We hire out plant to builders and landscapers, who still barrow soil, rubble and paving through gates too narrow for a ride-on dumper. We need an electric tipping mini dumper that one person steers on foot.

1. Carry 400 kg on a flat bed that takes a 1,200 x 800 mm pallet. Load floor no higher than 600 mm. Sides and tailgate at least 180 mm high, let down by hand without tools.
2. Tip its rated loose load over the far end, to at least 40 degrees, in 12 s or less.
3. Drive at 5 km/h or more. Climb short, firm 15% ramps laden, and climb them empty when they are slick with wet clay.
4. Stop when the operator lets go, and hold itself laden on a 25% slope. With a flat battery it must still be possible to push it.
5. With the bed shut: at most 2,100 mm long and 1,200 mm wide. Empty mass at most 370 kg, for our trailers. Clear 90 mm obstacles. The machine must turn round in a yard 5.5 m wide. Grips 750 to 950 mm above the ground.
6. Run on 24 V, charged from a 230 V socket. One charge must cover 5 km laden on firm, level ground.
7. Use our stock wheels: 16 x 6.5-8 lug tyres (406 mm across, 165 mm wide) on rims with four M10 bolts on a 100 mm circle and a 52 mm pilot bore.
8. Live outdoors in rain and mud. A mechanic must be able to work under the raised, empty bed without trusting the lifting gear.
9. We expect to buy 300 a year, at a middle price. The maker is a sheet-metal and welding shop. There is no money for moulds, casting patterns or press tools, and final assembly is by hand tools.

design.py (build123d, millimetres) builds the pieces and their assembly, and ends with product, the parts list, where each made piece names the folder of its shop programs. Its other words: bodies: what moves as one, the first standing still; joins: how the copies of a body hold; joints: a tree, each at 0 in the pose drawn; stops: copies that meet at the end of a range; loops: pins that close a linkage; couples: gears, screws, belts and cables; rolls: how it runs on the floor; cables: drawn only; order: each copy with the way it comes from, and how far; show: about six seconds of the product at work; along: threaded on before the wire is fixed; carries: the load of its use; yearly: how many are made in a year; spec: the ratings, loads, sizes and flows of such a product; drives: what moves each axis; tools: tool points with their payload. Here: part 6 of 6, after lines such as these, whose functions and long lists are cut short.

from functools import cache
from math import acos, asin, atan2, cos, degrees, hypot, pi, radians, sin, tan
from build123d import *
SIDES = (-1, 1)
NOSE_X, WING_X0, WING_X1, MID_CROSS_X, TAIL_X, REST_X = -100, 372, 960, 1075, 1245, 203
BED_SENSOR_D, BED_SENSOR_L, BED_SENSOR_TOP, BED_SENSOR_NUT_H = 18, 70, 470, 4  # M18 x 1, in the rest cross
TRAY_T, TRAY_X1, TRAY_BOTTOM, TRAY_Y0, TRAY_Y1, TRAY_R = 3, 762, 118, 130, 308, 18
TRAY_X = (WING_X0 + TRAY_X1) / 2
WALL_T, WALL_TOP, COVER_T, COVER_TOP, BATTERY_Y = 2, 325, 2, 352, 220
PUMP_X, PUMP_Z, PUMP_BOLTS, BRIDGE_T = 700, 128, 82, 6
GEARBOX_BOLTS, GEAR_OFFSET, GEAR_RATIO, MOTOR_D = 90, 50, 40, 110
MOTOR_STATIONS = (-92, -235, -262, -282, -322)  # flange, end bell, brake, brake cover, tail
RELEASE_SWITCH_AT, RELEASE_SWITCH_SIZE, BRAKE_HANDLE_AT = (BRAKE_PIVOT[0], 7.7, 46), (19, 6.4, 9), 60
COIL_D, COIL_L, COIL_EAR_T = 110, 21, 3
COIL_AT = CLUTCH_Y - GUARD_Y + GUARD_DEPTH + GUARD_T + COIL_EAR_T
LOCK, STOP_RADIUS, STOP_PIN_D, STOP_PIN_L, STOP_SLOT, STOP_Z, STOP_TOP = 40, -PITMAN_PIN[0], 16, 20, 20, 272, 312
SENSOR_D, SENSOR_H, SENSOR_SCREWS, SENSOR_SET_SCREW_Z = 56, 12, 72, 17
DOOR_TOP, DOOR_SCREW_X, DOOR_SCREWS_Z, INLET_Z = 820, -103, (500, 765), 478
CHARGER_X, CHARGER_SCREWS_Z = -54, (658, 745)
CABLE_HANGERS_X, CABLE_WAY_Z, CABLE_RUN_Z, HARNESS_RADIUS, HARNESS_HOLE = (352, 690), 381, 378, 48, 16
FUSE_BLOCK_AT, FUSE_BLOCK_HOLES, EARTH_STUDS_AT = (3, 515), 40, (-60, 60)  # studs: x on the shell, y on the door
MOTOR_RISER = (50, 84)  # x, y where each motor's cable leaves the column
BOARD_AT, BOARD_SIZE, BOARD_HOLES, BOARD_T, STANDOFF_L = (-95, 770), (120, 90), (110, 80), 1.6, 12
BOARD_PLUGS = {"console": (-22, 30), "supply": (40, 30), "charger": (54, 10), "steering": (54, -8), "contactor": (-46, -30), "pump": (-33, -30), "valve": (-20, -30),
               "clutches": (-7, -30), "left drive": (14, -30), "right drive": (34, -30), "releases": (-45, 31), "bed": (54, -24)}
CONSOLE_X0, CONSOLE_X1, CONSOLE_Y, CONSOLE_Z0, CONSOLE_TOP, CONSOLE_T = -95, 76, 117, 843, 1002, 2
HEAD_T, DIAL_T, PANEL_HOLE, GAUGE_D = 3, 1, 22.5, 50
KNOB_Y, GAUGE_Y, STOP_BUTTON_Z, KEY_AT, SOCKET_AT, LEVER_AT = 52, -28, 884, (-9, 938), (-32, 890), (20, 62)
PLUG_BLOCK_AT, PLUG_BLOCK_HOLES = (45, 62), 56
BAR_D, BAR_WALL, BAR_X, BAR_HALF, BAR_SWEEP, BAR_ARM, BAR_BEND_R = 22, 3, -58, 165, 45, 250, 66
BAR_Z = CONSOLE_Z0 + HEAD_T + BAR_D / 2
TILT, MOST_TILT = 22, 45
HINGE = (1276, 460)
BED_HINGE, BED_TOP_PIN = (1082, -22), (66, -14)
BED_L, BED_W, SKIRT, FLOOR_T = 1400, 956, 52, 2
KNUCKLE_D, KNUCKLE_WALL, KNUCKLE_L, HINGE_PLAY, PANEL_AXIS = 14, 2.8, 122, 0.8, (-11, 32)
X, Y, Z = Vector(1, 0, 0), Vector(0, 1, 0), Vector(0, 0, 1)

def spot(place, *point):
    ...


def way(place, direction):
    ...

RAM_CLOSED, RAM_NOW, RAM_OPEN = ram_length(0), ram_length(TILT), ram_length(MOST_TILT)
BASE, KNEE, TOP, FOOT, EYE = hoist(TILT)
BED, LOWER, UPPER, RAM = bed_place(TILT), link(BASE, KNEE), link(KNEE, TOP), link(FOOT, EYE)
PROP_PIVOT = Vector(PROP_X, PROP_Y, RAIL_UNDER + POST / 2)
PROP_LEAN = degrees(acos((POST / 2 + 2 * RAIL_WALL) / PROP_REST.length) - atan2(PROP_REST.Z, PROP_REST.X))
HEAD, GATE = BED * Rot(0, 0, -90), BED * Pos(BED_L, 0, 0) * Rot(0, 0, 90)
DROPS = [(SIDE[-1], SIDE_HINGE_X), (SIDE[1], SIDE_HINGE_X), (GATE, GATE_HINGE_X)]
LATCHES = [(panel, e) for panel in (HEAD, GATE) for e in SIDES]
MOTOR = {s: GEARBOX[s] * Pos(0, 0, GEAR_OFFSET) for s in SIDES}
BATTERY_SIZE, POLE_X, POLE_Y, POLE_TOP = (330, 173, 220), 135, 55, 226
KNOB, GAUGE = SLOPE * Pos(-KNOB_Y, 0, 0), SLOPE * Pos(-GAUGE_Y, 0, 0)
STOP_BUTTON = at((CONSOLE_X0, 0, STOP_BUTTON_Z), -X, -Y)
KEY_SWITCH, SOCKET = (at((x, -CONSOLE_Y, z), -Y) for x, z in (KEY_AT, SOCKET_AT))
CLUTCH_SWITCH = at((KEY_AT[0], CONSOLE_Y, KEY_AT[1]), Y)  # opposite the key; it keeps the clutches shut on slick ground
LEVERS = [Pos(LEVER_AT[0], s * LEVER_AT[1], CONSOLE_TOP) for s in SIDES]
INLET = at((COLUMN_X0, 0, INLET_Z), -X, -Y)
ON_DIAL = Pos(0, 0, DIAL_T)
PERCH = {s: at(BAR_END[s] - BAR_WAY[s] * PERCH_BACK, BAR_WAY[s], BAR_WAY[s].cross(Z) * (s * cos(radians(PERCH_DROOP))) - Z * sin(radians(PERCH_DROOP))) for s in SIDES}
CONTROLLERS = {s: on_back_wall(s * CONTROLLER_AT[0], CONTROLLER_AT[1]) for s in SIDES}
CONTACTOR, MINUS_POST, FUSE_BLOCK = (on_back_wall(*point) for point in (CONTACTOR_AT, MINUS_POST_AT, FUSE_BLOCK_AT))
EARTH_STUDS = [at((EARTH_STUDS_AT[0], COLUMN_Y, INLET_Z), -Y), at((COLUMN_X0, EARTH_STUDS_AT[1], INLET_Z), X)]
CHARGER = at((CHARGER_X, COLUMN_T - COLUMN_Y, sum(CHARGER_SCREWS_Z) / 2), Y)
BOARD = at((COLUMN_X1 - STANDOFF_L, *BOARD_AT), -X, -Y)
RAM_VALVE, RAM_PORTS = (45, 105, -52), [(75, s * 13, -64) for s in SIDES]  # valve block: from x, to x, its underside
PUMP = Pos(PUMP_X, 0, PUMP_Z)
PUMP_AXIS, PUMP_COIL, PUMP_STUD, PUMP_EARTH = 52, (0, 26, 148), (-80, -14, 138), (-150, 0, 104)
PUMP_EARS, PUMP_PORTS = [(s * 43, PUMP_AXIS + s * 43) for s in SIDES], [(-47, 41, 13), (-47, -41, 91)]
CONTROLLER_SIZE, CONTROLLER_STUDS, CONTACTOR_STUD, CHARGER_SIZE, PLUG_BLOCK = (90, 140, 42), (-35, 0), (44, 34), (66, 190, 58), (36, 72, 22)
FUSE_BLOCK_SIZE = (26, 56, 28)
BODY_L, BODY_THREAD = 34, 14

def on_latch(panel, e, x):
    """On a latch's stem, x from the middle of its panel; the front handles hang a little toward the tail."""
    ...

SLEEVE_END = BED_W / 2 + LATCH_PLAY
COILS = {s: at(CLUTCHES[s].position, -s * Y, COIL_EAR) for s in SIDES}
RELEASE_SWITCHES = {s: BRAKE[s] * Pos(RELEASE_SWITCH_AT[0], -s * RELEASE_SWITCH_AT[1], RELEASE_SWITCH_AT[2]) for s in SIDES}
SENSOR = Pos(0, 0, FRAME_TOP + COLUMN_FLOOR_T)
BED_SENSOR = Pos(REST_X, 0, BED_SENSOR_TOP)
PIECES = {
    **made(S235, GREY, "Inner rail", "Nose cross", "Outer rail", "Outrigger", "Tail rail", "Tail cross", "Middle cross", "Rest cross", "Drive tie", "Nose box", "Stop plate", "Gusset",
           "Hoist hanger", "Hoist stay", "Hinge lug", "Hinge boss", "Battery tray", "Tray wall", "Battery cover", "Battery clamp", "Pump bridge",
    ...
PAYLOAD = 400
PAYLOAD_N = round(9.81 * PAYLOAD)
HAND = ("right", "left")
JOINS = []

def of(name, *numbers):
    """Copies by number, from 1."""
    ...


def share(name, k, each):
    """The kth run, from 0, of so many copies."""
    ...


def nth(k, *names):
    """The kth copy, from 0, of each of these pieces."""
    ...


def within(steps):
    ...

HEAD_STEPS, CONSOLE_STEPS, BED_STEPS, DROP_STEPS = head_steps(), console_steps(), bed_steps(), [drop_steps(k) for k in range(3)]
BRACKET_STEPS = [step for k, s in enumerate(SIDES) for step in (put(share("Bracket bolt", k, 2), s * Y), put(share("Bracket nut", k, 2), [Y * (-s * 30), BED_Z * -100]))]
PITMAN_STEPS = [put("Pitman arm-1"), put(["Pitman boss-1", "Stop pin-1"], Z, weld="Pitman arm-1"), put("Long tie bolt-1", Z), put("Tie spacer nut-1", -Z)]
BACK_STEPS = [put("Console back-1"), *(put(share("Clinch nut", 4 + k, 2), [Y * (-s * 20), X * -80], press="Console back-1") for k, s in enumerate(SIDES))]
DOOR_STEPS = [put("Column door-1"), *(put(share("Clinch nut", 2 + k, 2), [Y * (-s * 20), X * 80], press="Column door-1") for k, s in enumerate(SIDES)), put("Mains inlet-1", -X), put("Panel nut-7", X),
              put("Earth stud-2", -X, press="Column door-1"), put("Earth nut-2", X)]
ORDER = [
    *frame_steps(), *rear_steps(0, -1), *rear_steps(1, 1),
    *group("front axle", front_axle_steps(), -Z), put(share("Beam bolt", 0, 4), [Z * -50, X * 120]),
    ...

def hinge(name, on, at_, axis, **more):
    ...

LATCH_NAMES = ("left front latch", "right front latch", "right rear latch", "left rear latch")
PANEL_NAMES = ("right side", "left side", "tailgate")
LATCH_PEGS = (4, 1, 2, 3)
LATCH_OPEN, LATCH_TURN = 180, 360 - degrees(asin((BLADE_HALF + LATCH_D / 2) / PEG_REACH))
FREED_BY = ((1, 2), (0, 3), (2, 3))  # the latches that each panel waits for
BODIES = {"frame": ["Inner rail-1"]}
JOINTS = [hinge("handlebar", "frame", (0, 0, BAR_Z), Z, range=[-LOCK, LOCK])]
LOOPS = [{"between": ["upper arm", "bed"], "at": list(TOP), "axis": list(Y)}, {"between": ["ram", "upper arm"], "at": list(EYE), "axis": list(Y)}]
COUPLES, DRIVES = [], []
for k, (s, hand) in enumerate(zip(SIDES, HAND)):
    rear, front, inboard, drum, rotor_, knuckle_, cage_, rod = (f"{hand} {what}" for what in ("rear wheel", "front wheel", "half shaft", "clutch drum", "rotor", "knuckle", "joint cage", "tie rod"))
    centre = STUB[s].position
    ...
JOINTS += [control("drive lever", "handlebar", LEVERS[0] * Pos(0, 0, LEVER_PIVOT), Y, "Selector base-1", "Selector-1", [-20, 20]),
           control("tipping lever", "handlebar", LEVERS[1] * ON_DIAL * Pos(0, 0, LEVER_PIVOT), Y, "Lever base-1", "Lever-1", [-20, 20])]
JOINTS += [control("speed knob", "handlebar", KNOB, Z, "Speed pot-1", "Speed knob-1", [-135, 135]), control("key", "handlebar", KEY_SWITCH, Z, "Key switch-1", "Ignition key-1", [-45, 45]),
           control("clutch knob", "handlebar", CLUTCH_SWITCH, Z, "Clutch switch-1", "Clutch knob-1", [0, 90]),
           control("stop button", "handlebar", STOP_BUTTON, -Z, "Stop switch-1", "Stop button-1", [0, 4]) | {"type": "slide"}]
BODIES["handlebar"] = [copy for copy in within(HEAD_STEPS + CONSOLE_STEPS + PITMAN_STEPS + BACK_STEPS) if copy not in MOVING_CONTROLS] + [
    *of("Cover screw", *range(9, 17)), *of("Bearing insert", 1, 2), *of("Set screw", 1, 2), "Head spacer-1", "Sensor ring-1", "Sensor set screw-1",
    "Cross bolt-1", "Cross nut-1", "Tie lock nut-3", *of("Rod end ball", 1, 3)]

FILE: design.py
BODIES |= {"bed": [*within(BED_STEPS + BRACKET_STEPS), *share("Hinge screw", 0, 6), *share("Hinge nut", 0, 6), *of("Hinge pin", 1, 2), "Top pin-1", "Pin knob-1", "R-clip-1", *of("Circlip", 5, 6)],
           "lower arm": [*of("Lower arm plate", 1, 2), "Lower arm web-1", "Base boss-1", *of("Pivot bush", 1, 2), *of("Knee pin", 1, 2), *of("Circlip", 2, 3)],
           "upper arm": ["Upper arm-1", *of("Arm boss", 1, 2), *of("Pivot bush", 3, 4, 5, 6), "Eye pin-1", "Circlip-4"], "barrel": ["Ram barrel-1"], "ram": ["Ram rod-1"], "prop": ["Prop-1"]}
JOINTS += [hinge("bed", "frame", (HINGE[0], 0, HINGE[1]), Y), hinge("lower arm", "frame", BASE, Y), hinge("upper arm", "lower arm", KNEE, Y), hinge("barrel", "lower arm", FOOT, Y),
           hinge("ram", "barrel", EYE, way(RAM, X), range=[RAM_CLOSED - RAM_NOW, RAM_OPEN - RAM_NOW]) | {"type": "slide"},
           hinge("prop", "frame", PROP_PIVOT, Y, range=[0, 90 + PROP_LEAN], after={"ram": RAM_OPEN - RAM_NOW}, holds_by="hand")]
# A 40 bore gives 15 kN at 120 bar and 20 kN at the relief valve's 160; 2 L/min move it out at 26 mm/s, and draw it back with 5 kN at most.
# The counterbalance valves lock it both ways until the pump opens them. The rod side holds 12 kN at 160 bar; the rated load on the tail pulls with 5.
DRIVES.append({"joint": "ram", "by": ["Ram barrel-1", "Ram rod-1"], "rated": 15000, "peak": 20000, "speed": 26, "brake": True})
STOPS = [*({"joint": "handlebar", "at": s * LOCK, "between": ["Stop pin-1", "Stop plate-1"]} for s in SIDES),
         {"joint": "ram", "at": RAM_CLOSED - RAM_NOW, "between": ["Front joist-1", "Buffer-1"]}, {"joint": "ram", "at": RAM_OPEN - RAM_NOW, "between": ["Ram rod-1", "Ram barrel-1"]},
         {"joint": "prop", "at": 0, "between": ["Prop-1", "Battery tray-1"]}, {"joint": "prop", "at": 90 + PROP_LEAN, "between": ["Prop-1", "Outrigger-2"]}]
for k, (name, (panel, _)) in enumerate(zip(PANEL_NAMES, DROPS)):
    BODIES[name] = within(DROP_STEPS[k])
    # A panel has no friction: its latches hold it shut, and a hand lets it down
    JOINTS.append(hinge(name, "bed", spot(panel, 0, *PANEL_AXIS), way(panel, X), range=[0, 180], after={LATCH_NAMES[n]: LATCH_OPEN for n in FREED_BY[k]}, holds_by="hand"))
    STOPS += [{"joint": name, "at": 0, "between": [BODIES[name][0], "Bed floor-1"]}, {"joint": name, "at": 180, "between": [BODIES[name][0], f"Panel lug-{2 * k + 1}"]}]
for n, (name, (panel, e)) in enumerate(zip(LATCH_NAMES, LATCHES)):
    BODIES[name] = nth(n, "Latch handle", "Latch hook", "Disc springs", "Latch washer", "Latch nut")
    sleeve_ = f"Head sleeve-{n + 1}" if panel is HEAD else f"Gate sleeve-{n - 1}"
    JOINTS.append(hinge(name, "bed" if panel is HEAD else "tailgate", on_latch(panel, e, SLEEVE_END).position, way(panel, X), range=[0, LATCH_TURN], holds_by=[f"Disc springs-{n + 1}", sleeve_]))
    STOPS += [{"joint": name, "at": end, "between": [f"Latch hook-{n + 1}", f"Latch peg-{LATCH_PEGS[n]}"]} for end in (0, LATCH_TURN)]

BEND_DIAMETERS, LEAD, PLUS, EARTH = 3.4, "black rubber", "red rubber", "#7fb030 rubber"

def cable(d, finish, *corners, on="frame", bend=BEND_DIAMETERS):
    """Rounded at each corner; a corner on another body names it after x, y and z."""
    corners = [tuple(corner) for corner in corners]
    points, bodies = [Vector(c[:3]) for c in corners], [c[3] if len(c) > 3 else on for c in corners]
    ways = [(b - a).normalized() for a, b in zip(points, points[1:])]
    through = [[bodies[0], list(points[0]), list(ways[0])]]
    for body, point, before, after in zip(bodies[1:], points[1:], ways, ways[1:]):
        back = bend * d * tan(radians(before.get_angle(after)) / 2)
        through += [[body, list(point - before * back), list(before)], [body, list(point + after * back), list(after)]]
    return {"d": d, "finish": finish, "through": through + [[bodies[-1], list(points[-1]), list(ways[-1])]]}


def plug(name, out, along=0):
    """A plug on the board, and the first corner of its lead."""
    x, y = BOARD_PLUGS[name]
    return [spot(BOARD, x + along, y, z) for z in (BOARD_T, BOARD_T + out)]


def behind(place):
    """A control's terminals, and the first corner of its lead."""
    return [spot(place, 0, 0, -z) for z in (BODY_L, BODY_L + 22)]


def console_lead(*corners):
    return cable(4, LEAD, *corners, on="handlebar")


def perch_lead(s, y):
    """Along the bar and through the cheek's notch."""
    return console_lead(*(spot(PERCH[s], -28, 0, -z) for z in (6, 40)), (BEHIND_BAR, s * 150, BAR_Z + 16), (BEHIND_BAR, s * 128, BESIDE_BAR), (BEHIND_BAR, y, BESIDE_BAR), (PLUG_FACE, y, BESIDE_BAR))


def riser(lane, s, top):
    """Up a lane, from under the rails through the column's floor."""
    x, y, z = lane
    return [Vector(x, s * y, z), Vector(x, s * y, top)]


def along_lane(lane, s, x, z=None):
    return Vector(x, s * lane[1], z or lane[2])


def to_plug_block(place, y, z):
    """From a control, across at height z, and down into the top of the plug block."""
    return console_lead(*behind(place), (PLUG_FACE + 6, y, z), (PLUG_FACE + 6, y, PLUG_TOP))


# Lanes: x of the riser, y, and z of the run under the rails
BATTERY_LANE, MOTOR_LANE, PUMP_LANE = (30, 96, CABLE_RUN_Z), (*MOTOR_RISER, CABLE_RUN_Z), (30, 72, CABLE_RUN_Z)
COIL_LANE, CLUTCH_LANE, RELEASE_LANE = (46, 70, 391), (21, 84, 366), (40, 99, 391)
CLUTCH_WAYS = {-1: [(8, -84, 690), (8, -84, 540)], 1: [(21, -20, 700), (21, 84, 690)]}
RELEASE_WAYS = {-1: [(-14, -105, 700), (-14, -105, 530)], 1: [(26, 105, 760), (-14, 105, 700), (-14, 105, 530)]}
# Terminals
FRONT_POLE, REAR_POLE = ({s: Vector(TRAY_X + e * POLE_X, s * (BATTERY_Y - POLE_Y), TRAY_BOTTOM + TRAY_T + POLE_TOP + 6) for s in SIDES} for e in SIDES)
BATTERY_STUD, LOAD_STUD = (spot(CONTACTOR, 0, s * CONTACTOR_STUD[0], CONTACTOR_STUD[1]) for s in SIDES)
COIL_SOCKET, MINUS_STUD = spot(CONTACTOR, 19, 38, 12), spot(MINUS_POST, 0, 0, 36)
B_MINUS, B_PLUS = ({s: spot(CONTROLLERS[s], 0, y, CONTROLLER_SIZE[2] + 10) for s in SIDES} for y in CONTROLLER_STUDS)
MOTOR_SOCKET, SIGNAL_SOCKET = ({s: spot(CONTROLLERS[s], 0, y, z) for s in SIDES} for y, z in ((-82, 26), (75, 30)))
MOTOR_GLAND = {s: spot(MOTOR[s], sum(MOTOR_STATIONS[1:3]) / 2, 0, MOTOR_D / 2 + 10) for s in SIDES}
SOLENOID_STUD, EARTH_STUD = (spot(PUMP, *stud) - Z * 4 for stud in (PUMP_STUD, PUMP_EARTH))
SOLENOID, VALVE_COIL = spot(PUMP, -60, -19, 110), spot(PUMP, *PUMP_COIL) + (-9, 13, -13)
CHARGER_FOOT = spot(CHARGER, 0, 0, CHARGER_SIZE[2] / 2) - Z * (CHARGER_SIZE[1] / 2)
PLUG_TOP, PLUG_FACE, HARNESS_TOP, HARNESS_LOOP = CONSOLE_Z0 + HEAD_T + PLUG_BLOCK[2], PLUG_BLOCK_AT[0] - PLUG_BLOCK[0] / 2, 902, 730
BEHIND_BAR, BESIDE_BAR = BAR_X + 16, BAR_Z + 5
FUSE_FEED, (FUSED_BOARD, FUSED_CHARGER) = spot(FUSE_BLOCK, FUSE_BLOCK_SIZE[0] / 2, 20, 14), (spot(FUSE_BLOCK, 0, y, FUSE_BLOCK_SIZE[2]) for y in (8, -12))
INLET_EARTH = spot(INLET, -9, 0, -BODY_L + 6)
CLUTCH_SOCKET, SENSOR_SOCKET = {s: spot(COILS[s], COIL_D / 2, 0, COIL_AT + COIL_L - 8) for s in SIDES}, spot(SENSOR, -17, -17, SENSOR_H)
RELEASE_SOCKET, BED_SOCKET = {s: spot(RELEASE_SWITCHES[s], 0, -s * RELEASE_SWITCH_SIZE[1] / 2, 5) for s in SIDES}, spot(BED_SENSOR, 0, 0, -BED_SENSOR_L)

# Rails and leads
# 24 V, 150 A: two 12 V 100 Ah blocks in series, terminal fuse, 25 mm2 to the contactor; back by the minus post.
#   From the contactor, 16 mm2 to each 70 A controller; from each, 2 x 6 mm2 to its motor, 2 x 0.75 mm2 to its brake and a pair to
#   its thermistor in one sheath. The controller folds its current back as the winding gets hot.
#   From the contactor, 25 mm2 to the pump's solenoid (50 A); back to the battery's minus pole.
# 24 V, 5 A: from the contactor's battery stud through the fuse block to the board, then through key and stop button in series.
#   It feeds the contactor's coil (a MOSFET), the gauge, the socket, the bed sensor and the console's switches;
#   so key or stop button drops the contactor, which stops drives and pump and lets brakes and clutches close.
# 24 V, 2 A: from there through either grip switch, and then the console's clutch switch, to both clutch coils (a MOSFET);
#   and from the grip switches through both brake release switches in series
#   to the controllers' interlock inputs. So letting go brakes all four wheels, and a latched release bars driving, whatever the microcontroller does.
# 24 V, 2 A: through the sprung tipping lever to the coils of pump solenoid and reversing valve (two MOSFETs). Tipping takes no grip.
# 5 V, 0.1 A: the board's regulator; speed knob, steering sensor, bed sensor, both levers, the grips, the release switches and the charger's
#   inhibit are inputs of its microcontroller. Each controller gets its direction and its own throttle, which the steering angle shares out:
#   0.78 and 1.22 of the mean at full lock. Both clutches are opened together, and only while the machine is driven and steered over 8 deg.
#   After tipping, the drive lever must go to neutral before it drives again; with the bed off its buffers it crawls at 0.3 m/s.
# 230 V, 2 A: from the inlet to the charger, which gives 12 A through the fuse block's 20 A way to the battery stud.
#   The inlet's earth goes to a stud on the door and to one on the shell, each on bare metal.
# Leads end in crimped lugs under boots, or in keyed plugs, and are tied to the hangers; lugs, plugs and these ties are left out
CABLES = [
    # batteries
    cable(10, PLUS, FRONT_POLE[-1] + (0, 11, 3), along_lane(BATTERY_LANE, -1, FRONT_POLE[-1].X, FRONT_POLE[-1].Z + 3), along_lane(BATTERY_LANE, -1, WING_X0 + 8),
          *riser(BATTERY_LANE, -1, 480), BATTERY_STUD - Z * 56, BATTERY_STUD),
    cable(10, LEAD, FRONT_POLE[1] - Y * 7, along_lane(BATTERY_LANE, 1, FRONT_POLE[1].X, FRONT_POLE[1].Z), along_lane(BATTERY_LANE, 1, WING_X0 + 8),
          *riser(BATTERY_LANE, 1, 470), MINUS_STUD - Z * 40, MINUS_STUD - Z * 5),
    cable(10, LEAD, *(REAR_POLE[s] - Y * (s * 7) for s in SIDES)),
    # controllers and motors
    cable(8, PLUS, LOAD_STUD, LOAD_STUD + Z * 28, B_PLUS[-1] + (-34, 0, 58), B_PLUS[-1] - X * 34, B_PLUS[-1]),
    cable(8, PLUS, LOAD_STUD + (0, 5, -5), LOAD_STUD + (0, 45, -5), LOAD_STUD + (-47, 85, -5), B_PLUS[1] - X * 29, B_PLUS[1]),
    cable(8, LEAD, MINUS_STUD - Y * 5, B_MINUS[-1] + (-12, 105, 0), B_MINUS[-1] + (-12, 45, 0), B_MINUS[-1] + (4, 5, 0)),
    cable(8, LEAD, MINUS_STUD + Z * 5, MINUS_STUD + (-11, 0, 65), B_MINUS[1] + (5, -5, 0)),
    *(cable(11, LEAD, MOTOR_SOCKET[s], MOTOR_SOCKET[s] - Z * 33, *riser(MOTOR_LANE, s, 470)[::-1], along_lane(MOTOR_LANE, s, TRAY_X1 + 38), MOTOR_GLAND[s] + Z * 60, MOTOR_GLAND[s]) for s in SIDES),
    # pump
    cable(10, PLUS, LOAD_STUD + (-5, -2, -5), LOAD_STUD + (-57, -35, -5), LOAD_STUD + (-57, -35, -104), *riser(PUMP_LANE, -1, 465)[::-1],
          along_lane(PUMP_LANE, -1, SOLENOID_STUD.X), along_lane(PUMP_LANE, -1, SOLENOID_STUD.X, SOLENOID_STUD.Z), SOLENOID_STUD - Y * 4),
    cable(10, LEAD, EARTH_STUD + Y * 4, EARTH_STUD + (0, 55, 12), FRONT_POLE[1] + (88, -50, 0), FRONT_POLE[1] + X * 68, FRONT_POLE[1] + X * 7),
    # board
    cable(5, PLUS, BATTERY_STUD + (3, 4, 3), FUSE_FEED),
    cable(3, PLUS, *plug("supply", 50, 2), BATTERY_STUD + (-56, -15, 204), BATTERY_STUD + (-56, -15, -11), FUSED_BOARD - X * 30, FUSED_BOARD),
    cable(3, LEAD, *plug("supply", 30, -2), B_MINUS[-1] + (5, -28, 190), B_MINUS[-1] + (5, -28, 0), B_MINUS[-1] + (5, -5, 0)),
    cable(4, LEAD, *plug("contactor", 22), COIL_SOCKET + (-22, -6, 62), COIL_SOCKET + Z * 32, COIL_SOCKET),
    cable(4, LEAD, *plug("pump", 18), (62, -62, 690), (62, -62, 500), *riser(COIL_LANE, -1, 465)[::-1], along_lane(COIL_LANE, -1, SOLENOID.X), SOLENOID - Y * 36, SOLENOID),
    cable(4, LEAD, *plug("valve", 32), (40, -50, 706), (70, 61, 700), (70, 61, 500), *riser(COIL_LANE, 1, 465)[::-1],
          along_lane(COIL_LANE, 1, PUMP_X - 30), along_lane(COIL_LANE, 1, PUMP_X - 30, VALVE_COIL.Z), VALVE_COIL),
    *(cable(4, LEAD, *plug("clutches", 58 + 5 * s, -3 * s), *CLUTCH_WAYS[s], *riser(CLUTCH_LANE, s, 500)[::-1], along_lane(CLUTCH_LANE, s, 940),
            CLUTCH_SOCKET[s] + (-30, 0, 80), CLUTCH_SOCKET[s] - X * 30, CLUTCH_SOCKET[s]) for s in SIDES),
    *(cable(4, LEAD, *plug("releases", 70 - 18 * s, -3 * s), *RELEASE_WAYS[s], *riser(RELEASE_LANE, s, 475)[::-1], along_lane(RELEASE_LANE, s, 790),
            RELEASE_SOCKET[s] + Z * (RELEASE_LANE[2] - RELEASE_SOCKET[s].Z), RELEASE_SOCKET[s]) for s in SIDES),
    cable(4, LEAD, *plug("bed", 78), (-30, -30, 740), (-30, 50, 540), *riser(PUMP_LANE, 1, 475)[::-1], along_lane(PUMP_LANE, 1, 100), BED_SOCKET - Z * 22, BED_SOCKET),
    cable(4, LEAD, *plug("steering", 72), (2, -60, 690), SENSOR_SOCKET + (-8, -14, 80), SENSOR_SOCKET + Z * 30, SENSOR_SOCKET),
    cable(4, LEAD, *plug("right drive", 36), SIGNAL_SOCKET[-1] + (-18, -5, 0), SIGNAL_SOCKET[-1] - Y * 5),
    cable(4, LEAD, *plug("left drive", 46), SIGNAL_SOCKET[-1] + (-28, 35, 0), SIGNAL_SOCKET[1] - X * 28, SIGNAL_SOCKET[1]),
    # charger
    cable(3, LEAD, *plug("charger", BOARD.position.X - BOARD_T - CHARGER_X - CHARGER_SIZE[0] / 2)),
    cable(7, LEAD, behind(INLET)[0], (CHARGER_X, 0, INLET_Z), (CHARGER_X, CHARGER_FOOT.Y, INLET_Z), CHARGER_FOOT),
    cable(5, PLUS, CHARGER_FOOT + (24, 12, 0), CHARGER_FOOT + (24, 12, -44), FUSED_CHARGER + (-70, -40, 0), FUSED_CHARGER - X * 28, FUSED_CHARGER),
    cable(3, EARTH, INLET_EARTH, INLET_EARTH + Y * 25, spot(EARTH_STUDS[1], 0, 0, 10) - Y * 2.5),
    cable(3, EARTH, INLET_EARTH + X * 4, INLET_EARTH + (4, 30, 0), (EARTH_STUDS_AT[0], 100, INLET_Z + 60), spot(EARTH_STUDS[0], 0, 0, 10) + Z * 45, spot(EARTH_STUDS[0], 0, 0, 10) + Z * 2.5),
    cable(5, LEAD, CHARGER_FOOT + (24, -8, 0), CHARGER_FOOT + (24, -8, -22), B_MINUS[-1] - X * 19, B_MINUS[-1]),
    # console; its harness hangs in a loop below the lid, which takes up the steering
    cable(9, LEAD, *plug("console", 62), (*tuple(plug("console", 62)[1])[:2], HARNESS_LOOP),
          *((*corner, "handlebar") for corner in ((HARNESS_RADIUS, 0, HARNESS_LOOP), (HARNESS_RADIUS, 0, HARNESS_TOP), (50, 80, HARNESS_TOP), (50, 80, PLUG_TOP)))),
    to_plug_block(LEVERS[0], 34, 935), to_plug_block(LEVERS[1] * ON_DIAL, 64, 900), to_plug_block(CLUTCH_SWITCH, 74, 905), to_plug_block(KNOB * ON_DIAL, 54, 900), to_plug_block(GAUGE * ON_DIAL, 44, 912),
    console_lead(*behind(STOP_BUTTON * ON_DIAL), (0, 40, PLUG_TOP - 6), (PLUG_FACE, 40, PLUG_TOP - 6)),
    console_lead(*behind(KEY_SWITCH * ON_DIAL), (KEY_AT[0], 50, 885), (5, 50, PLUG_TOP - 6), (PLUG_FACE, 50, PLUG_TOP - 6)),
    console_lead(*behind(SOCKET), (-2, 31, PLUG_TOP - 4), (PLUG_FACE, 31, PLUG_TOP - 4)),
    perch_lead(-1, 62), perch_lead(1, 80),
    *(cable(12, LEAD, spot(PUMP, *port), spot(PUMP, -85, *port[1:]), spot(PUMP, -140, port[1] * 1.5, min(port[2], 37)), spot(PUMP, -215, y * 2, 10),
            *((*spot(RAM, x, y, z - out), "barrel") for out in (35, 0)), bend=4.2) for port, (x, y, z) in zip(PUMP_PORTS[::-1], RAM_PORTS)),
]

product = {
    "name": "Electric tipping flatbed carrier, 400 kg",
    "yearly": 300,
    "pieces": PIECES,
    "bodies": BODIES,
    "joins": JOINS,
    "joints": JOINTS,
    "stops": STOPS,
    "loops": LOOPS,
    "couples": COUPLES,
    "drives": DRIVES,
    "tools": [{"on": "Bed floor-1", "at": list(spot(BED, BED_L / 2, 0, SKIRT + 100)), "payload_kg": PAYLOAD}],
    "rolls": {"along": [1, 0, 0], "wheels": [[f"{hand} {axle} wheel", f"Tyre-{2 * a + k + 1}"] for a, axle in enumerate(("front", "rear")) for k, hand in enumerate(HAND)]},
    # The rated load is spread over the floor; what is tipped is loose, and runs out at the open tailgate
    "carries": [{"on": ["Bed floor-1"], "newtons": PAYLOAD_N}],
    "cables": CABLES,
    "order": ORDER,
    "show": [{"move": {"ram": RAM_CLOSED - RAM_NOW, "tipping lever": -20}, "seconds": 1.2},
             {"move": {"handlebar": 30, "tipping lever": 0}, "seconds": 0.6}, {"move": {"handlebar": 0, "drive lever": 20}, "seconds": 0.5}, {"move": {"roll": 600}, "seconds": 1.3},
             {"move": {**{name: LATCH_OPEN for name in LATCH_NAMES[2:]}, "drive lever": 0}, "seconds": 0.4}, {"move": {"tailgate": 60}, "seconds": 0.3},
             {"move": {**{name: 0 for name in LATCH_NAMES[2:]}, "tailgate": 130}, "seconds": 0.4},
             {"move": {"ram": RAM_OPEN - RAM_NOW, "tipping lever": 20}, "seconds": 2}],
    "spec": {"grams": 332000, "volts": 24, "watts": 1200, "mates": [["Hub-1", "PCD 100"]],
             "work": [{"drive": "ram", "by": "fluid", "out": "bed", "travel": MOST_TILT, "newtons": PAYLOAD_N * (BED_HINGE[0] - BED_L / 2), "rated": 20000}]},
}
